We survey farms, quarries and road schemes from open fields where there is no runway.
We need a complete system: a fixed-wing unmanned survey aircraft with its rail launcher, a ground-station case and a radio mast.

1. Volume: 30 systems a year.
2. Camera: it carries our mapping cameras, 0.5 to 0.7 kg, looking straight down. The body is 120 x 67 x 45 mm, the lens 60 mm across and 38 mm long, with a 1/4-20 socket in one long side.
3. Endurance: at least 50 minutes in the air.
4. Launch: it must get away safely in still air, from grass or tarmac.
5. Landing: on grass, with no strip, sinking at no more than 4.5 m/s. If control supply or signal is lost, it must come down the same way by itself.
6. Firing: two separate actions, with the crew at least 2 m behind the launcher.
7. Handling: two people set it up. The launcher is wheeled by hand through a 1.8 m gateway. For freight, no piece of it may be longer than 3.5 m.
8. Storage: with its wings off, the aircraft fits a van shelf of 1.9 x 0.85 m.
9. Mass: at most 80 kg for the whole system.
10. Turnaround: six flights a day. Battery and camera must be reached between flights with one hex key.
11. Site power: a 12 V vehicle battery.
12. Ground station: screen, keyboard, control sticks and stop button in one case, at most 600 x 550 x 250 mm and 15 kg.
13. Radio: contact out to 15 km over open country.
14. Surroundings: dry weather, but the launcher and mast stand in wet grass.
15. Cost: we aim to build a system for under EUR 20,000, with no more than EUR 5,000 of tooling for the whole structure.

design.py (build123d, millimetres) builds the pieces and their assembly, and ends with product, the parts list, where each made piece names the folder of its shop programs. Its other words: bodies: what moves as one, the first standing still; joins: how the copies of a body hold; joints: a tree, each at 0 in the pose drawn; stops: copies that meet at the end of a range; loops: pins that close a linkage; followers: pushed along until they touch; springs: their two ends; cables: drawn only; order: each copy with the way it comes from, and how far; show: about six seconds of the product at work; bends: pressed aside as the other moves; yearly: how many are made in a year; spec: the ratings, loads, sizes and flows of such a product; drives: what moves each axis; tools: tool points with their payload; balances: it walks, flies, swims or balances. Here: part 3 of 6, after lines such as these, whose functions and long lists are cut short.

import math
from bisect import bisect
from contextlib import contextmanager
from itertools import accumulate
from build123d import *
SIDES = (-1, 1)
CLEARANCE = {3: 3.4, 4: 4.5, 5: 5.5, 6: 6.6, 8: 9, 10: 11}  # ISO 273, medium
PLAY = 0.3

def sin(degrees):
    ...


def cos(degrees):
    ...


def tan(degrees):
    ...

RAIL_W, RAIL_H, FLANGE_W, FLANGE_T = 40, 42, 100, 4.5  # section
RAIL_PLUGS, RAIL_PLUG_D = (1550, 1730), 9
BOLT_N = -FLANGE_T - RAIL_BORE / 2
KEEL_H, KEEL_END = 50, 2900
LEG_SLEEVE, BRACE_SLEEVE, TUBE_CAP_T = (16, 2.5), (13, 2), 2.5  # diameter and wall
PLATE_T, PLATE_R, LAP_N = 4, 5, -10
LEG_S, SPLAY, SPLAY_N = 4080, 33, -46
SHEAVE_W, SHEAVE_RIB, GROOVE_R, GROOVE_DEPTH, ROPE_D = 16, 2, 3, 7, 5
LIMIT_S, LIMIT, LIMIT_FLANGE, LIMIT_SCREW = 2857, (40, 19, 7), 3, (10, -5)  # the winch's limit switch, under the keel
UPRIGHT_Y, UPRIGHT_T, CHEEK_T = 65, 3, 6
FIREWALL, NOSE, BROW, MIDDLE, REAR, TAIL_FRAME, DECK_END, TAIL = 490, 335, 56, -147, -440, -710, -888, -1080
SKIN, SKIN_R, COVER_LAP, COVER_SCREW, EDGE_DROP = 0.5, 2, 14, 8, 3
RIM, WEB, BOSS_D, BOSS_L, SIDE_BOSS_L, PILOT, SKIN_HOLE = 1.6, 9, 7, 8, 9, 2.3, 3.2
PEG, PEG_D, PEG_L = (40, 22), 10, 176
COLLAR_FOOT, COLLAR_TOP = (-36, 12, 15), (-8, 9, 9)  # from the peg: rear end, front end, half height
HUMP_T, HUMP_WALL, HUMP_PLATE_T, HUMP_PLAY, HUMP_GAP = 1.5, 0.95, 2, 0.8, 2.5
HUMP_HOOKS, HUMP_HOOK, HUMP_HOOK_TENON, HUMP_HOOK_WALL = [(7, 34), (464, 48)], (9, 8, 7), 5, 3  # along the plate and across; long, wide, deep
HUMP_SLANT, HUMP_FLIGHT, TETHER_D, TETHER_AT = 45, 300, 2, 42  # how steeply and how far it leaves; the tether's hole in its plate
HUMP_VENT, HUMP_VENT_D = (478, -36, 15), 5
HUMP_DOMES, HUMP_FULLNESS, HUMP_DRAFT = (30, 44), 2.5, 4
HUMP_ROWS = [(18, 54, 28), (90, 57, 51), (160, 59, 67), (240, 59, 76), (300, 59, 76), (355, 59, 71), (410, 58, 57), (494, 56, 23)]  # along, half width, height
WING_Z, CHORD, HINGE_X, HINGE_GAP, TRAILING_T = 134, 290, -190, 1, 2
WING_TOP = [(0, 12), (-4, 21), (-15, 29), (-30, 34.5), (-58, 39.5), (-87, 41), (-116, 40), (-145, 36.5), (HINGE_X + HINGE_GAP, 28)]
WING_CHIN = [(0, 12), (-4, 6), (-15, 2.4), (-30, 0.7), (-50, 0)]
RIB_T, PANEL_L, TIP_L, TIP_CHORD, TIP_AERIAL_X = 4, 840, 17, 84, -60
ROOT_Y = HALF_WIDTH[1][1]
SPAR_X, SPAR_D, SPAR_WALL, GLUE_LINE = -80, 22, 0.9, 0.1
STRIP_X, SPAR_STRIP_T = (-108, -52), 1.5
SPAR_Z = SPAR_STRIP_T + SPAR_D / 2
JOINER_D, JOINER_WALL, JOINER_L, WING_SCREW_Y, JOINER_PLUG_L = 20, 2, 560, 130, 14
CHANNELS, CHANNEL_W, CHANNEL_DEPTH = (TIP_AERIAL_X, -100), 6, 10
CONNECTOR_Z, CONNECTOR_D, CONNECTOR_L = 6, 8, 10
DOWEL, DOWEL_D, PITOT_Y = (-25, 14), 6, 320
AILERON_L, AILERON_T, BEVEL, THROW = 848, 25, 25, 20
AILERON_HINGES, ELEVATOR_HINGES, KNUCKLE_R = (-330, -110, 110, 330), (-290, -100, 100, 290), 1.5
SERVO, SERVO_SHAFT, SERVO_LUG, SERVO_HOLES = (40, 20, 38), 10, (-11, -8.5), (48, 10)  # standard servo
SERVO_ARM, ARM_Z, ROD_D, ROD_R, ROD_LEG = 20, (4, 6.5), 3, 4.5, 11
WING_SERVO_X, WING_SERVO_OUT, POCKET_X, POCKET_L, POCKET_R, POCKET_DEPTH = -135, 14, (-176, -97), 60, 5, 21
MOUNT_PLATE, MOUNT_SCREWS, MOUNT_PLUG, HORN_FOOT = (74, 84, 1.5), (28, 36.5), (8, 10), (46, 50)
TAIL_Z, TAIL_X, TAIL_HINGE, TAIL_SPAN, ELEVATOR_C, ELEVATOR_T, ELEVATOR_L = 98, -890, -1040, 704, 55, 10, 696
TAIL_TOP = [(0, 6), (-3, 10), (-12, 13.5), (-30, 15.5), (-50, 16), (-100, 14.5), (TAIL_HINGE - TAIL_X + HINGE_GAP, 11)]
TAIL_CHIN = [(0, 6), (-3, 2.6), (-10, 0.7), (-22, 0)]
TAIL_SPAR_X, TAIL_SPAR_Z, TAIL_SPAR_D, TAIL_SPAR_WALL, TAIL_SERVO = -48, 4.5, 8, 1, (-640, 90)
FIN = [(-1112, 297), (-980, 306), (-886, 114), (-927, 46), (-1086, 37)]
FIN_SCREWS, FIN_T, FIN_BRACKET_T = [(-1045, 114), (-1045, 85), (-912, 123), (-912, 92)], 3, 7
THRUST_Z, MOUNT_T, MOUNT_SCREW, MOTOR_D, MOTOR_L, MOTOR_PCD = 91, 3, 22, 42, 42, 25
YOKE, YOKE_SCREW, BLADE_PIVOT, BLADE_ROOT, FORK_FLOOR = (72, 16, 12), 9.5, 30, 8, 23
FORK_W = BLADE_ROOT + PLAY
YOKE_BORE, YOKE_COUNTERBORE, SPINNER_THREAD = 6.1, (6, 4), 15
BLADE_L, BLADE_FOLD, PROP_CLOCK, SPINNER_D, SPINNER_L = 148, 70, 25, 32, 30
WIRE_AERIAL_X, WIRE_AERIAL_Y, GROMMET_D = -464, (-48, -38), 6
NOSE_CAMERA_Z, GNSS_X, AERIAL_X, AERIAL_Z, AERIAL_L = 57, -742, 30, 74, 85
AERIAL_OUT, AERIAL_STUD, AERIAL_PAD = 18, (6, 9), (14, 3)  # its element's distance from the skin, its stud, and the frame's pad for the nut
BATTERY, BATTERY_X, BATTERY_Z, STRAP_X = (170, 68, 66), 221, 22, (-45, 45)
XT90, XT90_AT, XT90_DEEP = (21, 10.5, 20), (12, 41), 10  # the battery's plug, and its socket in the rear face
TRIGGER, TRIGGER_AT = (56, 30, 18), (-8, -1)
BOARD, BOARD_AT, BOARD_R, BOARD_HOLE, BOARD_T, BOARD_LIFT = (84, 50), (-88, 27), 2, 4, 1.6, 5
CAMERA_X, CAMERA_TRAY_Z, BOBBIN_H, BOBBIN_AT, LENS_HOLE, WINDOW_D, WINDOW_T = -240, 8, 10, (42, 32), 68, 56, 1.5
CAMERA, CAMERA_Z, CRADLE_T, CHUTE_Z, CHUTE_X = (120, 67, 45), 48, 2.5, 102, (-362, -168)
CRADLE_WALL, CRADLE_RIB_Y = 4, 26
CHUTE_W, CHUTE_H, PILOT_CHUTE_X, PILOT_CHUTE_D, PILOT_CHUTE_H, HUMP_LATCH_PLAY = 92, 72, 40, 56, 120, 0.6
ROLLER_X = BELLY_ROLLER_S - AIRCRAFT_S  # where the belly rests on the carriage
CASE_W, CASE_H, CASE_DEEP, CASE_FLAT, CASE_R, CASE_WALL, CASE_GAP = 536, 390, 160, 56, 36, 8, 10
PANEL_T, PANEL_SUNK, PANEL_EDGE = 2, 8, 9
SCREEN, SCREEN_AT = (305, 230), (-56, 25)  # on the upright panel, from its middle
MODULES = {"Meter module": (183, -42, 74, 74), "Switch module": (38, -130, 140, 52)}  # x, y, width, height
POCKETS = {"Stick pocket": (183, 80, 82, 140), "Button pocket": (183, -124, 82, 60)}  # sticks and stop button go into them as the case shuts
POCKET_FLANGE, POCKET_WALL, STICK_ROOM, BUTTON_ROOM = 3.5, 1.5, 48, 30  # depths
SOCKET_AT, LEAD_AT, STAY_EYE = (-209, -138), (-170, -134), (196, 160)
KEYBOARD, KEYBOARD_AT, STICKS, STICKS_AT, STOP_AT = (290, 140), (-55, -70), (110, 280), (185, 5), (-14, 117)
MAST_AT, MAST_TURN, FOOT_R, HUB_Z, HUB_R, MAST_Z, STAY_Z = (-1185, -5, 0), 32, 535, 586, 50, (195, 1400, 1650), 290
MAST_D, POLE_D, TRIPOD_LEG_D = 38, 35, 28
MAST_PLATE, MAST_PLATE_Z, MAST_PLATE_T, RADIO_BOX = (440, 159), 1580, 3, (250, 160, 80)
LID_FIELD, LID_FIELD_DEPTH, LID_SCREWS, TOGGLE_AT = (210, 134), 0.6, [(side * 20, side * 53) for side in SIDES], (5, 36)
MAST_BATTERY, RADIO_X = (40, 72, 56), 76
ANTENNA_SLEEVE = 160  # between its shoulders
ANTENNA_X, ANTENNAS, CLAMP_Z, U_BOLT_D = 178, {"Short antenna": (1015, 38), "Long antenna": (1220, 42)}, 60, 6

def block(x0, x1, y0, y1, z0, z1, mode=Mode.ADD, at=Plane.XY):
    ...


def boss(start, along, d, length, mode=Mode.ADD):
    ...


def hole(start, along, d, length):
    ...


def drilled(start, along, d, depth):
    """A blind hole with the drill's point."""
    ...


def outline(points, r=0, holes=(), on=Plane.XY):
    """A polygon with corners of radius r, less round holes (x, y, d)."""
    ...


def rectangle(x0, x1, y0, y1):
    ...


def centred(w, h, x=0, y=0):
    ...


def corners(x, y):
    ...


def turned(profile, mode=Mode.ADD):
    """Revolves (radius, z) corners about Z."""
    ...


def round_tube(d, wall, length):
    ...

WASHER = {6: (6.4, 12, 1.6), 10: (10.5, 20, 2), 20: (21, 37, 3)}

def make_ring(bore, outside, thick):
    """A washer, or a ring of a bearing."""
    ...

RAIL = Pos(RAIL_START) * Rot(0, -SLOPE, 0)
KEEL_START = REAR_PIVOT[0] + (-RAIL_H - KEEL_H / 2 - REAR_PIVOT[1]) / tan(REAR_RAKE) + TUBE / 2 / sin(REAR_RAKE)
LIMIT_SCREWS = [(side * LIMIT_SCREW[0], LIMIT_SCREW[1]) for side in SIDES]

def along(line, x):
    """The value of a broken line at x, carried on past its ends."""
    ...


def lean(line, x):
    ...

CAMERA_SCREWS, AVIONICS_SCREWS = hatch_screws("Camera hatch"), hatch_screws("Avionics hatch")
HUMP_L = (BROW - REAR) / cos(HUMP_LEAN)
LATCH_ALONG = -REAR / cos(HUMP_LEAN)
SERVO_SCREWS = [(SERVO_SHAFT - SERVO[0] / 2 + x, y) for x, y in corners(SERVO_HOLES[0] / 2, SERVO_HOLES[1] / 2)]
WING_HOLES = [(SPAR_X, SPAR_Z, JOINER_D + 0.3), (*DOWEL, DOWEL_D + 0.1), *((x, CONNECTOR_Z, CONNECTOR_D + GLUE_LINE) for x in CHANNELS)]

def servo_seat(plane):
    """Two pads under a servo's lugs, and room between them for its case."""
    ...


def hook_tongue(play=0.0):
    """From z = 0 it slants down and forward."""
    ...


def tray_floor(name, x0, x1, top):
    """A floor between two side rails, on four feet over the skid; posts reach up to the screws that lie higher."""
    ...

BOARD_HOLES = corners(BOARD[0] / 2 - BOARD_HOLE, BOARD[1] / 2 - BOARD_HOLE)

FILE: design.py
def make_camera_tray():
    with BuildPart() as tray:
        for side in SIDES:  # pads behind the skin, where the carriage's rollers bear
            block(ROLLER_X - 16, ROLLER_X + 16, side * 36, side * (ROOT_Y - SKIN - SKIN_R), SKIN, CAMERA_TRAY_Z)
            block(ROLLER_X - 5, ROLLER_X + 5, side * (ROOT_Y - SKIN - SIDE_BOSS_L - 0.1), side * (ROOT_Y - SKIN - 1), CAMERA_TRAY_Z - 2, CAMERA_TRAY_Z + 6)
        tray_floor("Camera tray", CAMERA_SCREWS[0][0] - 5, MIDDLE - 14, CAMERA_TRAY_Z)
        for x, y, d in [(0, 0, LENS_HOLE), *((*p, CLEARANCE[3]) for p in corners(*BOBBIN_AT))]:
            hole((CAMERA_X + x, y, CAMERA_TRAY_Z), (0, 0, -1), d, 2)
    return tray.part


def make_camera_cradle():
    """A box round the lens, ribbed out to the bobbins. The camera stands on its ends, lies between its sides, and is screwed to the taller one."""
    half, seat, inner = CAMERA[1] / 2, CAMERA_Z - CAMERA_TRAY_Z - BOBBIN_H, LENS_HOLE / 2
    screw, end, tip = seat + CAMERA[2] / 2, inner + CRADLE_T, BOBBIN_AT[0] + 7
    with BuildPart() as cradle:
        extrude(outline(centred(2 * BOBBIN_AT[0] + 16, 2 * BOBBIN_AT[1] + 18), 6, [(0, 0, LENS_HOLE - 4), *((*p, CLEARANCE[3]) for p in corners(*BOBBIN_AT))]), CRADLE_T)
        extrude(outline([(-end, 0), (end, 0), (end, seat + 6), (18, screw + 12), (-18, screw + 12), (-end, seat + 6)], on=Plane.XZ.offset(half)), CRADLE_WALL)
        block(-end, end, half + PLAY, half + PLAY + CRADLE_T, 0, seat + 12)
        for side in SIDES:
            block(side * inner, side * end, -half, half + PLAY, 0, seat)
            for y in (-CRADLE_RIB_Y, CRADLE_RIB_Y):
                extrude(outline([(side * end, 0), (side * tip, 0), (side * tip, 8), (side * end, seat)], on=Plane.XZ.offset(y)), CRADLE_T / 2, both=True)
        with BuildSketch(Plane.XZ):  # a slot, so that the camera finds its seat
            with Locations((0, screw)):
                SlotOverall(8, CLEARANCE[6], rotation=90)
        extrude(amount=half + CRADLE_WALL, mode=Mode.SUBTRACT)
    return cradle.part


def make_peg_collar():
    """On the skin at z = 0. Its ramp centres the fuselage between the uprights as the aircraft is slid back into the forks."""
    high = UPRIGHT_Y - ROOT_Y - PLAY
    with BuildPart() as collar:
        loft([outline(rectangle(rear, front, -half, half), 6, on=Plane.XY.offset(z)) for (rear, front, half), z in ((COLLAR_FOOT, 0.8), (COLLAR_TOP, high))])
        extrude(collar.faces().sort_by(Axis.Z)[0], 0.8)
        hole((0, 0, 0), (0, 0, 1), PEG_D + 0.2, high)
    return collar.part


def make_launch_peg():
    with BuildPart() as peg:
        boss((0, 0, 0), (0, 0, 1), PEG_D, PEG_L)
    return peg.part


# ---- Hump over the parachute

def arch(x, half, high, sunk):
    """A section of the hump: half a superellipse whose sides lean in by the draft, carried on downward by sunk."""
    draft, turns = tan(HUMP_DRAFT), [180 * k / 400 for k in range(401)]
    rises = [abs(sin(t)) ** (2 / HUMP_FULLNESS) * (0 < t < 180) for t in turns]
    fine = [Vector(x, (half - draft * high * rise) * math.copysign(abs(cos(t)) ** (2 / HUMP_FULLNESS), cos(t)), (high + sunk) * rise - sunk) for t, rise in zip(turns, rises)]
    run = [0, *accumulate((b - a).length for a, b in zip(fine, fine[1:]))]
    points = [fine[0], *(along(list(zip(run, fine)), run[-1] * k / 12) for k in range(1, 12)), fine[-1]]
    ways = [Vector(0, -draft, way).normalized() * (run[-1] / 12) for way in (1, -1)]
    return Wire([Edge.make_spline(points, ways, parameters=list(range(13)), scale=False), Edge.make_line(fine[-1], fine[0])])


def dome(end, inner, depth):
    """Rows that round off an end of the hump over depth, and run out into the straight line to the next row."""
    rows = []
    for f in (0.12, 0.2, 0.3, 0.4, 0.5, 0.6, 0.7, 0.8, 0.87, 0.93, 0.97, 0.99, 1):
        share = depth * (1 - math.sqrt(1 - f * f)) / abs(inner[0] - end[0])
        x, half, high = (a + share * (b - a) for a, b in zip(end, inner))
        rows.append((x, half * f, high * f))
    return rows


def even(rows, count):
    """Rows at even steps, on curves that pass through the given ones and never overshoot them."""
    steps = [math.hypot(b[0] - a[0], max(abs(b[1] - a[1]), abs(b[2] - a[2]))) for a, b in zip(rows, rows[1:])]
    rates = [[(v - u) / h for u, v in zip(a, b)] for a, b, h in zip(rows, rows[1:], steps)]
    slopes = [rates[0], *([2 * p * q / (p + q) if p * q > 0 else 0 for p, q in zip(a, b)] for a, b in zip(rates, rates[1:])), rates[-1]]
    run, out = [0, *accumulate(steps)], []
    for s in (run[-1] * i / (count - 1) for i in range(count)):
        k = min(bisect(run, s), len(steps)) - 1
        t, h = (s - run[k]) / steps[k], steps[k]
        out.append([(1 + 2 * t) * (1 - t) ** 2 * a + t * (1 - t) ** 2 * h * p + t * t * (3 - 2 * t) * b + t * t * (t - 1) * h * q for a, b, p, q in zip(rows[k], rows[k + 1], slopes[k], slopes[k + 1])])
    return out


def hump_body(wall=0.0):
    """The hump's outside, or the room in it."""
    rows = even([*dome(*HUMP_ROWS[:2], HUMP_DOMES[0]), *HUMP_ROWS[1:-1], *dome(*HUMP_ROWS[:-3:-1], HUMP_DOMES[1])[::-1]], 38)
    arches = []
    for before, (x, *sizes), after in zip(rows[:1] + rows, rows, rows[1:] + rows[-1:]):
        slopes = [math.atan2(b - a, after[0] - before[0]) for a, b in zip(before[1:], after[1:])]
        shift = wall * math.sin(sum(slopes) / 2)
        arches.append(arch(x + shift, *(size - (wall - shift * math.sin(slope)) / math.cos(slope) for size, slope in zip(sizes, slopes)), wall))
    return Solid.make_loft(arches)


HUMP_VENT_WAY = Vector(1, -1, 2).normalized()


def make_hump():
    with BuildPart() as hump:
        add(hump_body())
        add(hump_body(HUMP_WALL), mode=Mode.SUBTRACT)
        hole(Vector(HUMP_VENT) + HUMP_VENT_WAY * 6, -HUMP_VENT_WAY, HUMP_VENT_D, 12)
    return hump.part


def make_hump_plate():
    """It rests on the frames, and lifts between the wings' root ribs with play on each side."""
    with BuildPart() as plate:
        extrude(outline(rectangle(HUMP_GAP, HUMP_L - 0.5, HUMP_PLAY - ROOT_Y, ROOT_Y - HUMP_PLAY), 3, [(TETHER_AT, 0, TETHER_D + 0.5)]), HUMP_PLATE_T)
        extrude(outline(rectangle(52, LATCH_ALONG + 14, -48, 48), 10), HUMP_PLATE_T, mode=Mode.SUBTRACT)
        for station, y in HUMP_HOOKS:
            for side in SIDES:
                extrude(outline(centred(HUMP_HOOK_TENON + PLAY, HUMP_HOOK_TENON + PLAY, station, side * y)), HUMP_PLATE_T, mode=Mode.SUBTRACT)
    return plate.part


def make_hump_hook():
    """Four are bonded into the hump's plate. As they all slant one way, the latch on the front end locks the rear end too."""
    with BuildPart() as hook:
        add(hook_tongue())
        chamfer(hook.faces().sort_by(Axis.Z)[0].edges().filter_by(Axis.X), 1)
        extrude(outline(centred(HUMP_HOOK_TENON, HUMP_HOOK_TENON)), HUMP_PLATE_T)
    return hook.part



def aerofoil(top, chin, on=Plane.XY, holes=()):
    """From the leading edge back to the hinge line; flat underneath behind the chin."""
    with BuildSketch(on) as sketch:
        with BuildLine():
            Spline(*top, tangents=((0, 1), (-1, -1.15 * tan(lean(top[::-1], top[-1][0])))), tangent_scalars=(1, 1))
            Polyline(top[-1], (top[-1][0], 0), chin[-1])
            Spline(*chin, tangents=((0, -1), (-1, 0)), tangent_scalars=(1, 1))
        make_face()
        for x, y, d in holes:
            with Locations((x, y)):
                Circle(d / 2, mode=Mode.SUBTRACT)
    return sketch.sketch


def spar_groove(x, z, d, length):
    with BuildSketch(Plane.XZ) as groove:
        with Locations((x, z - d / 2)):
            SlotCenterToCenter(d, d + GLUE_LINE, rotation=90)
    extrude(groove.sketch, length / 2, both=True, mode=Mode.SUBTRACT)


MOUNT_X = WING_SERVO_X + SERVO_SHAFT - SERVO[0] / 2
MOUNT_PLUGS = [(MOUNT_X + x, y) for x, y in corners(*MOUNT_SCREWS)]


def make_wing_panel():
    """Symmetric about its middle, so that it serves either side."""
    half = PANEL_L / 2
    with BuildPart() as panel:
        extrude(aerofoil(WING_TOP, WING_CHIN, Plane.XZ), half, both=True)
        spar_groove(SPAR_X, SPAR_Z, SPAR_D, PANEL_L)
        block(*STRIP_X, -half, half, 0, SPAR_STRIP_T, Mode.SUBTRACT)
        for x in CHANNELS:
            block(x - CHANNEL_W / 2, x + CHANNEL_W / 2, -half, half, 0, CHANNEL_DEPTH, Mode.SUBTRACT)
        extrude(outline(rectangle(*POCKET_X, -POCKET_L / 2, POCKET_L / 2), POCKET_R), POCKET_DEPTH, mode=Mode.SUBTRACT)
        for x, y in MOUNT_PLUGS:
            hole((x, y, 0), (0, 0, 1), *MOUNT_PLUG)
    return panel.part


def make_root_rib():
    with BuildPart() as rib:
        extrude(aerofoil(WING_TOP, WING_CHIN, holes=WING_HOLES), RIB_T)
    return rib.part


def make_tip_rib():
    with BuildPart() as rib:
        extrude(aerofoil(WING_TOP, WING_CHIN, holes=[(TIP_AERIAL_X, 6, 7)]), RIB_T)
    return rib.part


def make_spar_strip():
    """From the root outward along Y."""
    holes = [(SPAR_X, WING_SCREW_Y - ROOT_Y - RIB_T, CLEARANCE[4]), (TIP_AERIAL_X, PITOT_Y - ROOT_Y - RIB_T, 5)]
    with BuildPart() as strip:
        extrude(outline(rectangle(STRIP_X[0] + 0.2, STRIP_X[1] - 0.2, 0, PANEL_L), 0, holes), SPAR_STRIP_T)
    return strip.part


def make_wing_spar():
    with BuildPart() as spar:
        round_tube(SPAR_D, SPAR_WALL, PANEL_L)
        hole((SPAR_D / 2, 0, WING_SCREW_Y - ROOT_Y - RIB_T), (-1, 0, 0), CLEARANCE[4], 4)
    return spar.part


def make_wing_joiner():
    with BuildPart() as joiner:
        round_tube(JOINER_D, JOINER_WALL, JOINER_L)
        for side in SIDES:
            hole((JOINER_D / 2, 0, JOINER_L / 2 + side * WING_SCREW_Y), (-1, 0, 0), CLEARANCE[4], 5)
    return joiner.part


def make_joiner_plug():
    """Bonded in the joiner; it has the wing screw's thread."""
    r = JOINER_D / 2 - JOINER_WALL - GLUE_LINE / 2
    with BuildPart() as plug:
        Cylinder(r, JOINER_PLUG_L)
        drilled((r, 0, 0), (-1, 0, 0), 4, 12)  # M4
    return plug.part


def connector(length):
    """One half of a pair that mates at z = 0 as the wing is pushed home."""
    with BuildPart() as half:
        boss((0, 0, 0), (0, 0, -1), CONNECTOR_D, length)
    return half.part


def make_root_socket():
    return connector(CONNECTOR_L)


def make_root_plug():
    return connector(RIB_T)


def make_incidence_dowel():
    with BuildPart() as dowel:
        boss((0, 0, 0), (0, 0, 1), DOWEL_D, 2 * (ROOT_Y + RIB_T) - 1)
    return dowel.part


def make_right_tip_cap(side=-1):
    """On the tip rib, outward along -Y."""
    top = [p for p in WING_TOP if p[0] > -TIP_CHORD] + [(-TIP_CHORD, WING_TOP[5][1])]
    with BuildPart() as cap:
        loft([tip_section(top, f, out) for f, out in ((1, 0), (0.92, 7), (0.7, 13), (0.35, TIP_L))])
        block(TIP_AERIAL_X - 14, TIP_AERIAL_X + 30, 0, -8, 4.5, 30, Mode.SUBTRACT)
        if side < 0:
            hole((TIP_AERIAL_X, -4, 25), (0, 0, 1), 5.1, 20)
        else:
            mirror(about=Plane.XZ, mode=Mode.REPLACE)
    return cap.part


def tip_section(top, f, out):
    shrunk = lambda points: [Vector(-TIP_CHORD + (x + TIP_CHORD) * (0.4 + 0.6 * f), -out, 19 + (z - 19) * f) for x, z in points]
    upper, lower = shrunk(top), shrunk([*WING_CHIN, (-TIP_CHORD, 0)])
    nose = Edge.make_spline(upper[::-1] + lower[1:])
    return Face(Wire([nose, Edge.make_line(lower[-1], upper[-1])]))


def make_left_tip_cap():
    return make_right_tip_cap(1)


def flap_section(chord, thick):
    """A control surface behind its hinge line, bevelled for its travel upward."""
    return [(-HINGE_GAP, 0), (-HINGE_GAP, 1), (-HINGE_GAP - thick * tan(BEVEL), thick), (-chord, TRAILING_T), (-chord, 0)]


def flap(chord, thick, length):
    with BuildPart() as surface:
        extrude(outline(flap_section(chord, thick), on=Plane.XZ), length / 2, both=True)
    return surface.part


def make_aileron():
    return flap(CHORD + HINGE_X, AILERON_T, AILERON_L)


def make_elevator():
    return flap(ELEVATOR_C, ELEVATOR_T, ELEVATOR_L)


def make_tailplane():
    with BuildPart() as plane:
        extrude(aerofoil(TAIL_TOP, TAIL_CHIN, Plane.XZ), TAIL_SPAN / 2, both=True)
        spar_groove(TAIL_SPAR_X, TAIL_SPAR_Z, TAIL_SPAR_D, TAIL_SPAN)
    return plane.part


def make_tail_spar():
    return make_ring(TAIL_SPAR_D - 2 * TAIL_SPAR_WALL, TAIL_SPAR_D, TAIL_SPAN + 2 * FIN_BRACKET_T - 1)


def make_fin():
    with BuildPart() as fin:
        extrude(outline(FIN, 3, [(*p, SKIN_HOLE) for p in FIN_SCREWS]), FIN_T)
    return fin.part


def make_fin_bracket():
    with BuildPart() as bracket:
        with BuildSketch():
            add(outline(rectangle(FIN_SCREWS[0][0], FIN_SCREWS[2][0], TAIL_Z - 2, TAIL_Z + 13)))
            for upper, lower in (FIN_SCREWS[:2], FIN_SCREWS[2:]):
                with Locations((upper[0], (upper[1] + lower[1]) / 2)):
                    SlotCenterToCenter(upper[1] - lower[1], 10, rotation=90)
            with Locations(*FIN_SCREWS):
                Circle(PILOT / 2, mode=Mode.SUBTRACT)
            with Locations((TAIL_X + TAIL_SPAR_X, TAIL_Z + TAIL_SPAR_Z)):
                Circle((TAIL_SPAR_D + GLUE_LINE) / 2, mode=Mode.SUBTRACT)
        extrude(amount=FIN_BRACKET_T)
    return bracket.part


def make_fixed_leaf():
    """Pinned nylon hinge about Y, under a face at z = KNUCKLE_R."""
    with BuildPart() as leaf:
        block(2, 15, -8, 8, KNUCKLE_R - 0.8, KNUCKLE_R)
        for side in SIDES:
            boss((0, side * 8, 0), (0, -side, 0), 2 * KNUCKLE_R, 4)
            block(0, 2, side * 8, side * 4, KNUCKLE_R - 0.8, KNUCKLE_R)
        boss((0, -4, 0), (0, 1, 0), 1, 8)
    return leaf.part

def make_moving_leaf():
    with BuildPart() as leaf:
        block(-15, -2, -8, 8, KNUCKLE_R - 0.8, KNUCKLE_R)
        boss((0, -3.9, 0), (0, 1, 0), 2 * KNUCKLE_R, 7.8)
        block(-2, 0, -3.9, 3.9, KNUCKLE_R - 0.8, KNUCKLE_R)
        hole((0, -4, 0), (0, 1, 0), 1.1, 8)
    return leaf.part


def make_horn():
    """Its wide, ribbed foot is bonded under a control surface before painting; its eye lies one servo arm below the hinge's axis."""
    eye, (long, wide) = -KNUCKLE_R - SERVO_ARM, HORN_FOOT
    with BuildPart() as horn:
        extrude(outline(rectangle(-4 - long, -4, -wide / 2, wide / 2), 6), -1.5)
        extrude(outline([(-long, -1), (-3, eye - 4), (4, eye - 4), (4, eye + 3), (-5, -1)], 0, [(0, eye, ROD_D + 0.2)], Plane.XZ), (ARM_Z[1] - ARM_Z[0]) / 2, both=True)
        for x in (-10, 8 - long):
            extrude(outline([(4 - wide / 2, -1), (0, -5), (wide / 2 - 4, -1)], on=Plane.YZ.offset(x)), 0.8, both=True)
    return horn.part


def make_servo():
    """About its output; the case lies below z = 0."""
    long, wide, high = SERVO
    middle = SERVO_SHAFT - long / 2
    with BuildPart() as servo:
        extrude(outline(centred(long, wide, middle), 1.5), -high)
        extrude(outline(centred(54, 18, middle), 2, [(*p, SKIN_HOLE) for p in SERVO_SCREWS], Plane.XY.offset(SERVO_LUG[0])), SERVO_LUG[1] - SERVO_LUG[0])
        boss((0, 0, 0), (0, 0, 1), 13, 2)
        hole((0, 0, 2), (0, 0, -1), 6.1, 8)
    return servo.part


def make_servo_arm():
    with BuildPart() as arm:
        boss((0, 0, -6), (0, 0, 1), 6, 6 + ARM_Z[0])
        with BuildSketch(Plane.XY.offset(ARM_Z[0])):
            Circle(5)
            with Locations((SERVO_ARM / 2, 0)):
                SlotCenterToCenter(SERVO_ARM, 7)
            with Locations((SERVO_ARM, 0)):
                Circle(ROD_D / 2 + 0.05, mode=Mode.SUBTRACT)
        extrude(amount=ARM_Z[1] - ARM_Z[0])
    return arm.part


def make_servo_mount():
    """Screwed over the wing's servo pocket, it comes out with the servo; drawn about the middle of the servo's case, outward along -Y."""
    servo = Plane((SERVO[0] / 2 - SERVO_SHAFT, -WING_SERVO_OUT, SERVO[1] / 2), (1, 0, 0), (0, -1, 0))
    with BuildPart() as mount:
        extrude(outline(centred(*MOUNT_PLATE[:2]), 5, [(*p, SKIN_HOLE) for p in corners(*MOUNT_SCREWS)]), -MOUNT_PLATE[2])
        servo_seat(servo)
        block(-23, 23, -WING_SERVO_OUT - ARM_Z[0] + 1, -WING_SERVO_OUT - ARM_Z[1] - 1, -MOUNT_PLATE[2], 0, Mode.SUBTRACT)
    return mount.part


def make_mount_plug():
    """Bonded in the foam; it takes a screw of the servo's mount."""
    return make_ring(PILOT, MOUNT_PLUG[0] - 2 * GLUE_LINE, MOUNT_PLUG[1])


AILERON_ROD = Vector(HINGE_X - WING_SERVO_X, 0, -KNUCKLE_R - SERVO[1] / 2)
ELEVATOR_ROD = Vector(TAIL_HINGE - TAIL_SERVO[0], 0, TAIL_Z - KNUCKLE_R - TAIL_SERVO[1])


def pushrod(length):
    """Along X, with both ends bent down along -Z."""
    with BuildPart() as rod:
        with BuildLine() as path:
            FilletPolyline((0, 0, -ROD_LEG), (0, 0, 0), (length, 0, 0), (length, 0, -ROD_LEG), radius=ROD_R)
        with BuildSketch(Plane.XY.offset(-ROD_LEG)):
            Circle(ROD_D / 2)
        sweep(path=path.line)
    return rod.part


def make_aileron_rod():
    return pushrod(AILERON_ROD.length)


def make_elevator_rod():
    return pushrod(ELEVATOR_ROD.length)


def make_rod_keeper():
    return make_ring(ROD_D, 7, 1.5)


# ---- Propulsion; the motor's pieces lie along their Z

MOTOR_SCREWS = [(MOTOR_PCD / 2 * cos(a), MOTOR_PCD / 2 * sin(a)) for a in range(45, 360, 90)]
PHASE_HOLE = (0, -13, 10)


def make_motor_mount():
    holes = [(0, 0, 10), PHASE_HOLE, *((*p, CLEARANCE[3]) for p in MOTOR_SCREWS), *((*p, SKIN_HOLE) for p in corners(MOUNT_SCREW, MOUNT_SCREW - 2))]
    with BuildPart() as mount:
        extrude(outline(centred(2 * MOUNT_SCREW + 12, 2 * MOUNT_SCREW + 8), 5, holes), MOUNT_T)
    return mount.part


def make_motor_stator():
    with BuildPart() as stator:
        turned([(3.05, 0), (MOTOR_D / 2 - 2, 0), (MOTOR_D / 2, 3), (MOTOR_D / 2, 7), (8, 7), (8, 11), (17, 11), (17, 35), (6, 35), (6, MOTOR_L - 5), (3.05, MOTOR_L - 5)])
        for x, y in MOTOR_SCREWS:
            hole((x, y, 0), (0, 0, 1), 3, 6)
    return stator.part


def make_motor_rotor():
    r = MOTOR_D / 2
    with BuildPart() as rotor:
        turned([(0, 0), (3, 0), (3, MOTOR_L - 5), (17.5, MOTOR_L - 5), (17.5, 8), (r, 8), (r, MOTOR_L - 5), (r - 5, MOTOR_L), (3, MOTOR_L), (3, MOTOR_L + YOKE[2] + 10), (0, MOTOR_L + YOKE[2] + 10)])
        for side in SIDES:
            hole((side * YOKE_SCREW, 0, MOTOR_L), (0, 0, -1), 3, 5)
            hole((0, side * 12, MOTOR_L), (0, 0, -1), 7, 5)
    return rotor.part


def make_yoke():
    long, wide, thick = YOKE
    with BuildPart() as yoke:
        block(-long / 2, long / 2, -wide / 2, wide / 2, 0, thick)
        hole((0, 0, 0), (0, 0, 1), YOKE_BORE, thick)
        for side in SIDES:
            block(side * FORK_FLOOR, side * long / 2, -FORK_W / 2, FORK_W / 2, 0, thick, Mode.SUBTRACT)
            hole((side * BLADE_PIVOT, -wide / 2, thick / 2), (0, 1, 0), 3.1, wide)
            hole((side * YOKE_SCREW, 0, 0), (0, 0, 1), CLEARANCE[3], thick)
            hole((side * YOKE_SCREW, 0, thick), (0, 0, -1), *YOKE_COUNTERBORE)
    return yoke.part


def make_blade():
    """Outward along X from its pivot Y; the root's heel stops it when it stands open."""
    heel = BLADE_PIVOT - FORK_FLOOR
    stations = [(9, 9, 6, 60), (22, 15, 5, 40), (45, 25, 3.5, 26), (80, 28, 2.6, 18), (115, 22, 2, 14), (138, 13, 1.4, 12), (BLADE_L, 4, 1, 11)]  # along, chord, thickness, pitch angle
    with BuildPart() as blade:
        for x, chord, thick, pitch in stations:
            with BuildSketch(Plane.YZ.offset(x)):
                Ellipse(chord / 2, thick / 2, rotation=pitch)
        loft()
        with BuildSketch(Plane.XZ):
            Circle(6)
            Polygon((-heel, 0), (0, -5.5), (11, -5.5), (11, 5.5), (-heel, 5.5), align=None)
            Circle(1.55, mode=Mode.SUBTRACT)
        extrude(amount=BLADE_ROOT / 2, both=True)
    return blade.part


def make_spinner():
    r = SPINNER_D / 2
    with BuildPart() as spinner:
        with BuildSketch(Plane.XZ):
            with BuildLine():
                Polyline((3, SPINNER_L), (0, SPINNER_L), (0, 0), (r, 0), (r, 6))
                TangentArc((r, 6), (3, SPINNER_L), tangent=(0, 1))
            make_face()
        revolve(axis=Axis.Z)
        drilled((0, 0, 0), (0, 0, 1), 6, SPINNER_THREAD)  # M6
        hole((-r, 0, 22), (1, 0, 0), 3, 2 * r)  # for a tommy bar
    return spinner.part


# ---- Bought equipment, each standing on z = 0

def casing(long, wide, high, r=2):
    with BuildPart() as case:
        block(-long / 2, long / 2, -wide / 2, wide / 2, 0, high)
        fillet(case.edges().filter_by(Axis.Z), r)
    return case.part


def make_battery():
    with BuildPart() as pack:
        add(casing(*BATTERY, 5))
        extrude(outline(centred(*XT90[:2], *XT90_AT), 2, on=Plane.YZ.offset(-BATTERY[0] / 2)), XT90_DEEP, mode=Mode.SUBTRACT)
    return pack.part


def make_battery_plug():
    with BuildPart() as plug:
        extrude(outline(centred(XT90[0] + 0.04, XT90[1] + 0.04), 2), -XT90_DEEP)
        extrude(outline(centred(XT90[0] + 2, XT90[1] + 2), 3), XT90[2])
    return plug.part


def make_battery_strap():
    _, wide, high = BATTERY
    with BuildPart() as strap:
        extrude(outline(rectangle(-wide / 2 - 1.5, wide / 2 + 1.5, -3.5, high + 1.5), 1.4, on=Plane.YZ), 10, both=True)
        block(-10, 10, -wide / 2, wide / 2, -2, high, Mode.SUBTRACT)
    return strap.part


def make_speed_controller():
    with BuildPart() as controller:
        add(casing(70, 32, 10))
        for y in range(-12, 13, 6):
            block(-25, 25, y - 1, y + 1, 10, 16)
    return controller.part


def make_current_sensor():
    return casing(44, 18, 12)


def make_arming_plug():
    with BuildPart() as plug:
        block(-5, 5, -10.5, 10.5, -16, 0)
        block(-8, 8, -15, 15, 0, 2)
        block(-4, 4, -8, 8, 2, 3.5)
    return plug.part


def make_autopilot():
    with BuildPart() as pilot:
        add(casing(82, 48, 16, 6))
        for x in range(-30, 31, 12):
            block(x - 4, x + 4, -16, -11, 12, 16, Mode.SUBTRACT)
    return pilot.part


def make_damper_pad():
    return casing(12, 12, 6, 1)


def make_modem():
    return casing(57, 30, 13)


def make_receiver():
    return casing(45, 22, 10)


def make_parachute_trigger():
    return casing(*TRIGGER)


def make_power_board():
    with BuildPart() as board:
        extrude(outline(centred(*BOARD), BOARD_R, [(*p, SKIN_HOLE) for p in BOARD_HOLES]), BOARD_T)
    return board.part


def make_gnss_receiver():
    with BuildPart() as puck:
        boss((0, 0, 0), (0, 0, 1), 50, 14)
        fillet(puck.edges().sort_by(Axis.Z)[-1], 8)
    return puck.part


def make_grommet(hole_d=GROMMET_D, sheet=SKIN, bore=3.2):
    """In a sheet whose inside lies at z = 0."""
    r = hole_d / 2
    with BuildPart() as grommet:
        turned([(bore / 2, -1.5), (r + 0.6, -1.5), (r + 1.2, 0), (r, 0), (r, sheet), (r + 1.2, sheet), (r + 0.6, sheet + 1.5), (bore / 2, sheet + 1.5)])
    return grommet.part


def make_side_aerial():
    """Its element rises along +X. An elbow holds it a seventh of a wavelength off the skin at z = 0, which then adds 4 dB instead of cancelling it."""
    with BuildPart() as aerial:
        boss((0, 0, 0), (0, 0, -1), *AERIAL_STUD)
        turned([(0, 0), (6, 0), (6, 2), (4, 3), (4, AERIAL_OUT), (0, AERIAL_OUT)])
        extrude(outline(rectangle(-6, AERIAL_L - 6, -5, 5), 4, on=Plane.XY.offset(AERIAL_OUT)), 2, both=True)
    return aerial.part


def make_tip_aerial():
    with BuildPart() as aerial:
        turned([(0, -10), (2.5, -10), (2.5, 0), (3.5, 0), (2.5, 26), (0, 27)])
    return aerial.part


def make_pitot():
    """Hangs under z = 0, with its pressure sensor in the mast."""
    with BuildPart() as pitot:
        with BuildSketch():
            SlotOverall(26, 10)
        extrude(amount=-30)
        boss((0, 0, -25), (1, 0, 0), 6, 100)
        hole((100, 0, -25), (-1, 0, 0), 2, 20)
    return pitot.part


def make_nose_camera():
    with BuildPart() as camera:
        block(-9.5, 9.5, -9.5, 9.5, -16, 0)
        boss((0, 0, 0), (0, 0, 1), 14, 15)
    return camera.part


def make_mapping_camera():
    """Looks along -Z; its 1/4-20 socket faces -Y."""
    with BuildPart() as camera:
        add(casing(*CAMERA, 6))
        boss((0, 0, 0), (0, 0, -1), 60, 38)
        hole((0, 0, -38), (0, 0, 1), 40, 3)
        hole((0, -CAMERA[1] / 2, CAMERA[2] / 2), (0, 1, 0), 6.35, 7)
    return camera.part


def make_camera_screw():
    with BuildPart() as screw:
        turned([(0, -9), (3.175, -9), (3.175, 0), (9, 0), (9, 5), (0, 5)])
    return screw.part


def make_bobbin():
    with BuildPart() as bobbin:
        boss((0, 0, 0), (0, 0, 1), 10, BOBBIN_H)
        hole((0, 0, 0), (0, 0, 1), 3, 4.5)
        hole((0, 0, BOBBIN_H), (0, 0, -1), 3, 4.5)
    return bobbin.part


def make_parachute():
    """The pilot chute's spring presses on the hump from inside."""
    with BuildPart() as pack:
        add(casing(CHUTE_X[1] - CHUTE_X[0], CHUTE_W, CHUTE_H, 20))
        fillet(pack.edges().group_by(Axis.Z)[-1], 16)
        boss((PILOT_CHUTE_X, 0, 60), (0, 0, 1), PILOT_CHUTE_D, PILOT_CHUTE_H - 60)
        fillet(pack.edges().group_by(Axis.Z)[-1], 14)
    return pack.part


# ---- Ground case: both halves are drawn lying open side up, about the middle of their rim

PANEL = (CASE_W - 2 * CASE_WALL - 1, CASE_H - 2 * CASE_WALL - 1)
PANEL_SCREWS = [*((x, side * (PANEL[1] / 2 - PANEL_EDGE)) for x in range(-206, 207, 103) for side in SIDES),
                *((side * (PANEL[0] / 2 - PANEL_EDGE), y) for y in range(-135, 136, 90) for side in SIDES)]
SCREEN_SCREWS = [(SCREEN_AT[0] + x, SCREEN_AT[1] + y) for x, y in corners(SCREEN[0] / 2 + 16, SCREEN[1] / 2 - 22)]
VESA, CASE_HINGE, CASE_BACK, CASE_FLANGE = 75, 8, 4, 3
CASE_BOLTS = {"Case battery": ((0, -125), corners(99, 22)), "Case converter": ((-140, 60), [(-47, 0), (47, 0)])}  # each unit's place and its bolts through the back
CASE_RIVETS, RIVET_DOWN = (-130, -32, 32, 130), 20
CASE_MIDDLE = CASE_FLAT - 2 * CASE_HINGE + CASE_GAP + CASE_H / 2  # above the floor, so that the rims meet
KEY_LEAD, KEY_LEAD_HOLE, KEY_STAY = (-120, 150), 10, (100, 20)


def case_half(deep):
    extrude(outline(centred(CASE_W, CASE_H), CASE_R), -12)
    extrude(outline(centred(CASE_W - 8, CASE_H - 8), CASE_R - 4), -deep)
    extrude(outline(centred(CASE_W - 2 * CASE_WALL, CASE_H - 2 * CASE_WALL), CASE_R - CASE_WALL), CASE_BACK - deep, mode=Mode.SUBTRACT)
    ledge = Plane.XY.offset(-PANEL_SUNK - PANEL_T)
    with BuildSketch(ledge) as frame:
        RectangleRounded(CASE_W - 2 * CASE_WALL + 1, CASE_H - 2 * CASE_WALL + 1, CASE_R - CASE_WALL)
        RectangleRounded(PANEL[0] - 4 * PANEL_EDGE + 4, PANEL[1] - 4 * PANEL_EDGE + 4, 14, mode=Mode.SUBTRACT)
        with Locations(*PANEL_SCREWS):
            Circle(PILOT / 2, mode=Mode.SUBTRACT)
    extrude(frame.sketch, -8)


def make_case_body():
    top, stand = CASE_H / 2, CASE_MIDDLE
    with BuildPart() as body:
        case_half(CASE_DEEP)
        with BuildSketch(Plane.XY.offset(-50)):  # handle
            with Locations((-10, top + 12)):
                RectangleRounded(168, 72, 26)
                RectangleRounded(128, 38, 12, mode=Mode.SUBTRACT)
            Rectangle(CASE_W, CASE_H - 10, mode=Mode.SUBTRACT)
        extrude(amount=24)
        for side in SIDES:
            block(side * 130, side * 215, top - 5, top + 8, -40, -2)  # catches for the latches
            block(side * 170, side * 200, 5 - top, -stand, -CASE_DEEP + 6, 0)  # feet and hinge ribs
        for x in range(-46, 27, 24):  # the grip's finger ribs
            boss((x, top + 33, -50), (0, 0, 1), 12, 24)
        for (x, y), holes in CASE_BOLTS.values():
            for u, v in holes:
                hole((x + u, y + v, -CASE_DEEP), (0, 0, 1), CLEARANCE[6], CASE_BACK)
    return body.part


def make_case_lid():
    with BuildPart() as lid:
        case_half(CASE_FLAT)
        for side in SIDES:
            block(side * 160, side * 210, CASE_H / 2 - 5, CASE_H / 2 + CASE_GAP, -20, -CASE_HINGE)  # hinge knuckles
            latch = [(y - CASE_H / 2, z) for y, z in ((1, 0), (-12, -2), (-24, -24), (-26, -50), (-17, -50), (-13, -26), (1, -12))]
            extrude(outline(latch, on=Plane.YZ.offset(side * 180)), 30, both=True)
            for z in (-16, -28, -40):  # the latch's ribs
                boss((side * 153, -CASE_H / 2 - along([(-50, 25), (-24, 23), (-2, 11)], z), z), (side, 0, 0), 6, 54)
        for x in CASE_RIVETS:  # the heads of the panel frame's rivets
            boss((x, 4 - CASE_H / 2, -RIVET_DOWN), (0, -1, 0), 9, 1.8)
    return lid.part


def panel(holes):
    extrude(outline(centred(*PANEL), CASE_R - CASE_WALL, [*((*p, SKIN_HOLE) for p in PANEL_SCREWS), *holes]), PANEL_T)


def window(w, h, x, y):
    extrude(outline(centred(w, h, x, y), 2), PANEL_T, mode=Mode.SUBTRACT)


def make_screen_panel():
    with BuildPart() as plate:
        panel([(*SOCKET_AT, 24.2), (*LEAD_AT, KEY_LEAD_HOLE), (*STAY_EYE, 5), *((*p, CLEARANCE[3]) for p in SCREEN_SCREWS)])
        window(*SCREEN, *SCREEN_AT)
        for x, y, w, h in MODULES.values():
            window(w - 15, h - 15, x, y)
        for x, y, w, h in POCKETS.values():
            window(w - 2 * POCKET_FLANGE + 0.6, h - 2 * POCKET_FLANGE + 0.6, x, y)
    return plate.part


def make_keyboard_panel():
    with BuildPart() as plate:
        panel([(*KEY_STAY, 5), (*KEY_LEAD, KEY_LEAD_HOLE)])
        window(KEYBOARD[0] - 15, KEYBOARD[1] - 15, *KEYBOARD_AT)
        window(STICKS[0] - 15, STICKS[1] - 15, *STICKS_AT)
    return plate.part


def make_panel_grommet():
    return make_grommet(KEY_LEAD_HOLE, PANEL_T, 5.2)


def make_screen():
    """Behind the panel's back at z = 0."""
    with BuildPart() as screen:
        extrude(outline(centred(SCREEN[0] + 46, SCREEN[1] + 16), 4), -24)
        for x, y in SCREEN_SCREWS:
            hole((x - SCREEN_AT[0], y - SCREEN_AT[1], 0), (0, 0, -1), 3, 6)
        for x, y in corners(VESA / 2, VESA / 2):
            hole((x, y, -24), (0, 0, 1), 4, 10)
    return screen.part


def make_computer():
    with BuildPart() as computer:
        extrude(outline(centred(180, VESA + 14), 4, [(*p, CLEARANCE[4]) for p in corners(VESA / 2, VESA / 2)]), 3)
        add(casing(180, VESA - 14, 50))
    return computer.part


def flanged(name, flange, *case):
    with BuildPart() as unit:
        extrude(outline(centred(*flange), 4, [(*p, CLEARANCE[6]) for p in CASE_BOLTS[name][1]]), CASE_FLANGE)
        add(casing(*case, 4))
    return unit.part


def make_case_battery():
    return flanged("Case battery", (216, 70), 180, 76, 70)


def make_case_converter():
    return flanged("Case converter", (110, 30), 74, 74, 32)


def module(w, h):
    """A bezel on the panel's face at z = 0, with its body through the window."""
    extrude(outline(centred(w, h), 8), 3)
    extrude(outline(centred(w - 16, h - 16), 2), -24)


def pocket(name, deep):
    """Its flange lies on the panel's face at z = 0."""
    w, h = POCKETS[name][2:]
    with BuildPart() as cup:
        extrude(outline(centred(w, h), 8), POCKET_WALL)
        extrude(outline(centred(w - 2 * POCKET_FLANGE, h - 2 * POCKET_FLANGE), 5), -deep - POCKET_WALL)
        inset = 2 * (POCKET_FLANGE + POCKET_WALL)
        extrude(outline(centred(w - inset, h - inset), 3.5, on=Plane.XY.offset(-deep)), deep + POCKET_WALL, mode=Mode.SUBTRACT)
    return cup.part


def make_stick_pocket():
    return pocket("Stick pocket", STICK_ROOM)


def make_button_pocket():
    return pocket("Button pocket", BUTTON_ROOM)


def make_meter_module():
    with BuildPart() as unit:
        module(*MODULES["Meter module"][2:])
        for side in SIDES:
            block(-22, 22, side * 8, side * 30, 3, 6)
    return unit.part


def make_switch_module():
    with BuildPart() as unit:
        module(*MODULES["Switch module"][2:])
        for x in range(-52, 53, 26):
            boss((x, 0, 3), (0, 0, 1), 12, 5)
            boss((x, 0, 6), (0, 0.3, 1), 4, 8)
        for x in range(-65, 66, 26):
            block(x - 1, x + 1, -16, 16, 3, 14)
    return unit.part


def make_link_socket(d=24):
    with BuildPart() as socket:
        turned([(0, -20), (d / 2, -20), (d / 2, 0), (d * 0.75, 0), (d * 0.75, 3), (d / 2, 3), (d / 2, 14), (d / 2 - 2, 14), (d / 2 - 2, 6), (0, 6)])
    return socket.part


def make_keyboard():
    with BuildPart() as keyboard:
        module(*KEYBOARD)
        with Locations((0, 0, 4.5)), GridLocations(19, 22, 14, 5):
            Box(16, 18, 3)
    return keyboard.part


def make_stick_module():
    with BuildPart() as unit:
        module(*STICKS)
        for x, y, d, high in [(18, -40, 28, 58), (-22, -65, 22, 36), (-10, -110, 14, 12), (25, -110, 14, 12)]:
            boss((x, y, 3), (0, 0, 1), d + 8, 5)
            boss((x, y, 3), (0, 0, 1), 8, high - 6)
            boss((x, y, high), (0, 0, -1), d, high / 2.5)
        hole((*STOP_AT, 3), (0, 0, -1), 16, 14)
    return unit.part


def make_stop_button():
    with BuildPart() as button:
        turned([(0, -10), (8, -10), (8, 0), (9, 0), (9, 22), (13, 24), (13, 34), (9, 38), (0, 38)])
    return button.part


# ---- Radio mast

TRIPOD_FOOT_Z = 17
TRIPOD_LEGS = [(Vector(HUB_R * cos(a), HUB_R * sin(a), HUB_Z - 8), Vector(FOOT_R * cos(a), FOOT_R * sin(a), TRIPOD_FOOT_Z)) for a in (-3, 117, 237)]
U_BOLT_R = (POLE_D + U_BOLT_D) / 2


def make_tripod():
    with BuildPart() as tripod:
        boss((0, 0, MAST_Z[0]), (0, 0, 1), MAST_D, MAST_Z[1] - MAST_Z[0])
        boss((0, 0, MAST_Z[1]), (0, 0, 1), POLE_D, MAST_Z[2] - MAST_Z[1])
        for top, foot in TRIPOD_LEGS:
            boss(top, foot - top, TRIPOD_LEG_D, (foot - top).length - 10)
            low, knee = Vector(0, 0, MAST_Z[0] + 12), top + (foot - top) * ((top.Z - STAY_Z) / (top.Z - foot.Z))
            block(0, (knee - low).length, -10, 10, -2, 2, at=Plane(low, knee - low, (foot.Y, -foot.X, 0)))
    return tripod.part


def make_tripod_hub():
    with BuildPart() as hub:
        turned([(MAST_D / 2, HUB_Z - 24), (30, HUB_Z - 24), (34, HUB_Z + 14), (26, HUB_Z + 32), (MAST_D / 2, HUB_Z + 32)])
        for top, foot in TRIPOD_LEGS:
            extrude(outline([(26, HUB_Z - 22), (52, HUB_Z - 22), (72, HUB_Z - 2), (56, HUB_Z + 16), (26, HUB_Z + 22)], on=Plane((0, 0, 0), (foot.X, foot.Y, 0), (foot.Y, -foot.X, 0))), 18, both=True)
            hole(top, foot - top, TRIPOD_LEG_D, 60)
    return hub.part


def make_tripod_foot():
    with BuildPart() as foot:
        Sphere(TRIPOD_FOOT_Z)
        boss((0, 0, 0), (0, 0, 1), 2 * TRIPOD_FOOT_Z - 1, 42)
        hole((0, 0, 10), (0, 0, 1), TRIPOD_LEG_D, 32)
    return foot.part


def make_tripod_clamp():
    z = MAST_Z[1]
    with BuildPart() as clamp:
        turned([(MAST_D / 2, z - 32), (23, z - 32), (23, z + 40), (POLE_D / 2, z + 40), (POLE_D / 2, z), (MAST_D / 2, z)])
        boss((21, 0, z + 22), (1, 0, 0), 14, 16)
        boss((35, 0, z + 22), (1, 0, 0), 36, 14)
    return clamp.part


def clamp_holes(x):
    return [(x + u, v, CLEARANCE[U_BOLT_D]) for u, v in corners(U_BOLT_R, CLAMP_Z)]


def make_mast_plate():
    with BuildPart() as plate:
        extrude(outline(centred(*MAST_PLATE), 10, [h for x in (-ANTENNA_X, 0, ANTENNA_X) for h in clamp_holes(x)]), MAST_PLATE_T)
    return plate.part


BOX_SCREWS, BOX_WALL, BOX_LID_T = corners(RADIO_BOX[0] / 2 - 10, RADIO_BOX[1] / 2 - 10), 3, 8
N_SOCKETS, SWITCH_X, DATA_X, SEAL_T = (-70, 98), -32, 58, 1.5


def make_radio_box():
    """On its back at z = 0; the sockets point along -Y."""
    w, h, deep = RADIO_BOX
    with BuildPart() as box:
        extrude(outline(centred(w, h), 8, clamp_holes(0)), deep - BOX_LID_T)
        extrude(outline(centred(w - 2 * BOX_WALL, h - 2 * BOX_WALL), 5, on=Plane.XY.offset(BOX_WALL)), deep, mode=Mode.SUBTRACT)
        for x, y in BOX_SCREWS:
            boss((x, y, 1), (0, 0, 1), 16, deep - BOX_LID_T - 1)
            hole((x, y, deep - BOX_LID_T), (0, 0, -1), 4, 14)
        for x, d, length in [*((x, 16, 24) for x in N_SOCKETS), (SWITCH_X, 28, 8), (DATA_X, 24, 14)]:
            boss((x, -h / 2, 40), (0, -1, 0), d, length)
        boss((w / 2, *TOGGLE_AT), (1, 0, 0), 12, 6)  # the switch's boot and lever
        boss((w / 2 + 4, *TOGGLE_AT), (1, 0.4, 0), 5, 20)
    return box.part


def make_radio_lid():
    with BuildPart() as lid:
        extrude(outline(centred(*RADIO_BOX[:2]), 8, [(*p, CLEARANCE[4]) for p in BOX_SCREWS]), BOX_LID_T)
        extrude(outline(centred(RADIO_BOX[0] - 40, RADIO_BOX[1] - 8), 4), BOX_LID_T - 3, mode=Mode.SUBTRACT)
        extrude(outline(centred(*LID_FIELD), 3, on=Plane.XY.offset(BOX_LID_T)), -LID_FIELD_DEPTH, mode=Mode.SUBTRACT)
        for x, y in LID_SCREWS:  # two tapped bosses, shut by screws
            boss((x, y, 0), (0, 0, 1), 10, BOX_LID_T - 2)
            hole((x, y, 0), (0, 0, 1), 4, BOX_LID_T)
    return lid.part


def make_sealing_washer():
    return make_ring(U_BOLT_D, 14, SEAL_T)


def make_ground_radio():
    return casing(60, 96, 26)


def make_mast_battery():
    return casing(*MAST_BATTERY, 6)


def antenna(name):
    """The mounting sleeve's shoulders lie above and below the mast plate."""
    length, d = ANTENNAS[name]
    with BuildPart() as rod:
        turned([(0, -26), (9, -26), (9, -5), (d / 2, -5), (d / 2, 0), (POLE_D / 2, 0), (POLE_D / 2, ANTENNA_SLEEVE), (d / 2, ANTENNA_SLEEVE), (d / 2, length - 22), (d / 2 + 1.5, length - 22), (d / 2 + 1.5, length - 4), (d / 2 - 3, length), (0, length)])
    return rod.part


def make_short_antenna():
    return antenna("Short antenna")


def make_long_antenna():
    return antenna("Long antenna")


def make_u_bolt():
    """Round a tube along Y through the origin; the legs point along -Z."""
    with BuildPart() as bolt:
        with BuildLine() as path:
            Line((-U_BOLT_R, 0, -34), (-U_BOLT_R, 0, 0))
            ThreePointArc((-U_BOLT_R, 0, 0), (0, 0, U_BOLT_R), (U_BOLT_R, 0, 0))
            Line((U_BOLT_R, 0, 0), (U_BOLT_R, 0, -34))
        with BuildSketch(Plane.XY.offset(-34)):
            with Locations((-U_BOLT_R, 0)):
                Circle(U_BOLT_D / 2)
        sweep(path=path.line)
    return bolt.part


# ---- Where each copy goes, in the order of assembly

places, bodies, joins, joints, followers = {}, {"ground": []}, [], [], []
steps, open_bodies = [[]], ["ground"]


def point(frame, *xyz):
    return list((frame * Pos(*xyz)).position)


def way(frame, *xyz):
    return list((Vector(point(frame, *xyz)) - frame.position).normalized())


def facing(frame, origin, z, x=None):
    """A place in the frame whose Z points along z."""
    return frame * Plane(origin=origin, x_dir=x, z_dir=z).location


def beside(frame, y, t, x=0, z=0):
    """The place of a flat piece, t thick, that is drawn as seen from the right and has its middle at y."""
    return frame * Pos(x, y + t / 2, z) * Rot(90, 0, 0)


def copy_at(piece, place, body=None):
    places.setdefault(piece, []).append(place)
    name = f"{piece}-{len(places[piece])}"
    bodies.setdefault(body or open_bodies[-1], []).append(name)
    return name


def step(names, source, travel, **words):
    steps[-1].append({"put": names, **({"from": source, "travel": travel} if source else {}), **words})


def put(piece, place, source=None, travel=80, body=None, join=None, to=(), **words):
    """Adds a copy, which comes from the source's direction (its own +Z if none is given), and joins it to others."""
    name = copy_at(piece, place, body)
    first = not steps[-1]
    step([name], None if first or words else source or way(place, 0, 0, 1), travel, **words)
    joins.extend([name, other, join] for other in ([to] if isinstance(to, str) else to))
    return name


def put_unit(parts, source, travel=80):
    """The parts (piece, place, body) of one bought unit, in one step."""
    names = [copy_at(*part) for part in parts]
    step(names, source if steps[-1] else None, travel)
    return names


@contextmanager
def body(name):
    open_bodies.append(name)
    yield
    open_bodies.pop()


@contextmanager
def group(name, source, travel=300, **words):
    """What is built aside, and then put in as one."""
    steps.append([])
    yield
    inner = steps.pop()
    first = not steps[-1]
    steps[-1].append({"group": name, "steps": inner})
    step([f"@{name}"], None if first else source, travel, **words)


def screw(piece, frame, head, into):
    return put(piece, facing(frame, head, -Vector(into)), travel=float(piece.rpartition("x")[2]) + 6)


def bolt(piece, frame, head, into, grip, washers=False, **nut_way):
    """A screw through the grip, with a lock nut."""
    size = piece.rpartition(" ")[2].partition("x")[0]
    into, under = Vector(into), WASHER[int(size[1:])][2] if washers else 0
    head, far = Vector(head), Vector(head) + into * grip
    if washers:
        put(f"Washer {size}", facing(frame, head, -into), travel=10)
    name = screw(piece, frame, head - into * under, into)
    if washers:
        put(f"Washer {size}", facing(frame, far, into), travel=18)
    put(f"Lock nut {size}", facing(frame, far + into * under, into), travel=16, **nut_way)
    return name


def cross_bolt(piece, s, n, half, washers=False, frame=RAIL):
    return bolt(piece, frame, (s, -half, n), (0, 1, 0), 2 * half, washers)


def joint(name, kind, on, frame, axis, moves=None, **words):
    joints.append({"name": name, "type": kind, "on": on, "moves": moves or name, "at": point(frame, 0, 0, 0), "axis": way(frame, *axis), **words})


def cap_tube(piece, tube, frame, x, way):
    put(piece, facing(frame, (x, 0, 0), (way, 0, 0), (0, 1, 0)), travel=12, join="press", to=tube)


def bearing(number, place, wheel, wheel_body, source):
    outer, _ = put_unit([(f"Outer ring {number}", place, wheel_body), (f"Inner ring {number}", place)], source, 25)
    joins.append([outer, wheel, "press"])


def sheave_on(piece, frame, source, spacer, sides=SIDES):
    """A sheave with its two bearings, the spacer between them, and one beside them on these sides. Its axle is a class 12.9 screw."""
    name = piece.lower()
    with group(name, source, 160):
        wheel = put(piece, facing(frame, (0, -SHEAVE_W / 2, 0), (0, 1, 0)), body=name)
        for side in SIDES:
            bearing(608, facing(frame, (0, side * SHEAVE_RIB / 2, 0), (0, side, 0)), wheel, name, way(frame, 0, side, 0))
            if side < 0:
                put("Bearing spacer", facing(frame, (0, -SHEAVE_RIB / 2, 0), (0, 1, 0)), travel=20)
        for side in sides:
            put(spacer, facing(frame, (0, side * SHEAVE_W / 2, 0), (0, side, 0)), travel=20)
    joint(name, "hinge", open_bodies[-1], frame, (0, 1, 0))


def splice_bolt(s, out):
    screw("Bolt M8x25", RAIL, (s, -out, BOLT_N), (0, 1, 0))


AHEAD, BEHIND, UP, DOWN = way(RAIL, 1, 0, 0), way(RAIL, -1, 0, 0), way(RAIL, 0, 0, 1), way(RAIL, 0, 0, -1)
OUT = {side: [0, side, 0] for side in SIDES}
HAND = {-1: "Right", 1: "Left"}
PLATED = RAIL_W / 2 + PLATE_T
SPLAYED = {side: facing(RAIL, (LEG_S, side * RAIL_W / 2, SPLAY_N), (0, side * cos(SPLAY), sin(SPLAY)), (0, side * sin(SPLAY), -cos(SPLAY))) for side in SIDES}  # X down a leg's outer face

# The rail: three welded sections on two splices. Each is welded with a mandrel in its bore, which must slide out afterwards
rear_rail = put("Rear rail", RAIL)
KEEL = RAIL * Pos(KEEL_START, 0, -RAIL_H - KEEL_H / 2)
keel = put("Keel", KEEL, DOWN, join="weld", to=rear_rail)  # TIG, stitched; unbroken for 200 mm ahead of the gussets
for side in SIDES:
    put("Rear gusset", beside(RAIL, side * (PLATED - PLATE_T / 2), PLATE_T), OUT[side], join="weld", to=[rear_rail, keel])
for s in RAIL_PLUGS:
    put("Rail plug", facing(RAIL, (s, -RAIL_W / 2, BOLT_N), (0, -1, 0)), travel=8, join="snap", to=rear_rail)
cap_tube("Keel cap", keel, KEEL, KEEL_END - KEEL_START, 1)
LIMIT_SEAT = RAIL * Pos(LIMIT_S, 0, -RAIL_H - KEEL_H)
put("Limit switch", LIMIT_SEAT, DOWN, 20)
for x, y in LIMIT_SCREWS:
    screw("Tapping screw 2.9x9.5", LIMIT_SEAT, (x, y, -LIMIT_FLANGE), (0, 0, 1))
# The stake travels in the keel. Before a launch it is drawn out and driven through the shoe's sole, on tarmac into a drilled hole,
# and takes the recoil, 1200 N; in firm turf it bears 2200 N
STAKE = facing(KEEL, (KEEL_END - KEEL_START + TUBE_CAP_T, 0, 0), (1, 0, 0))
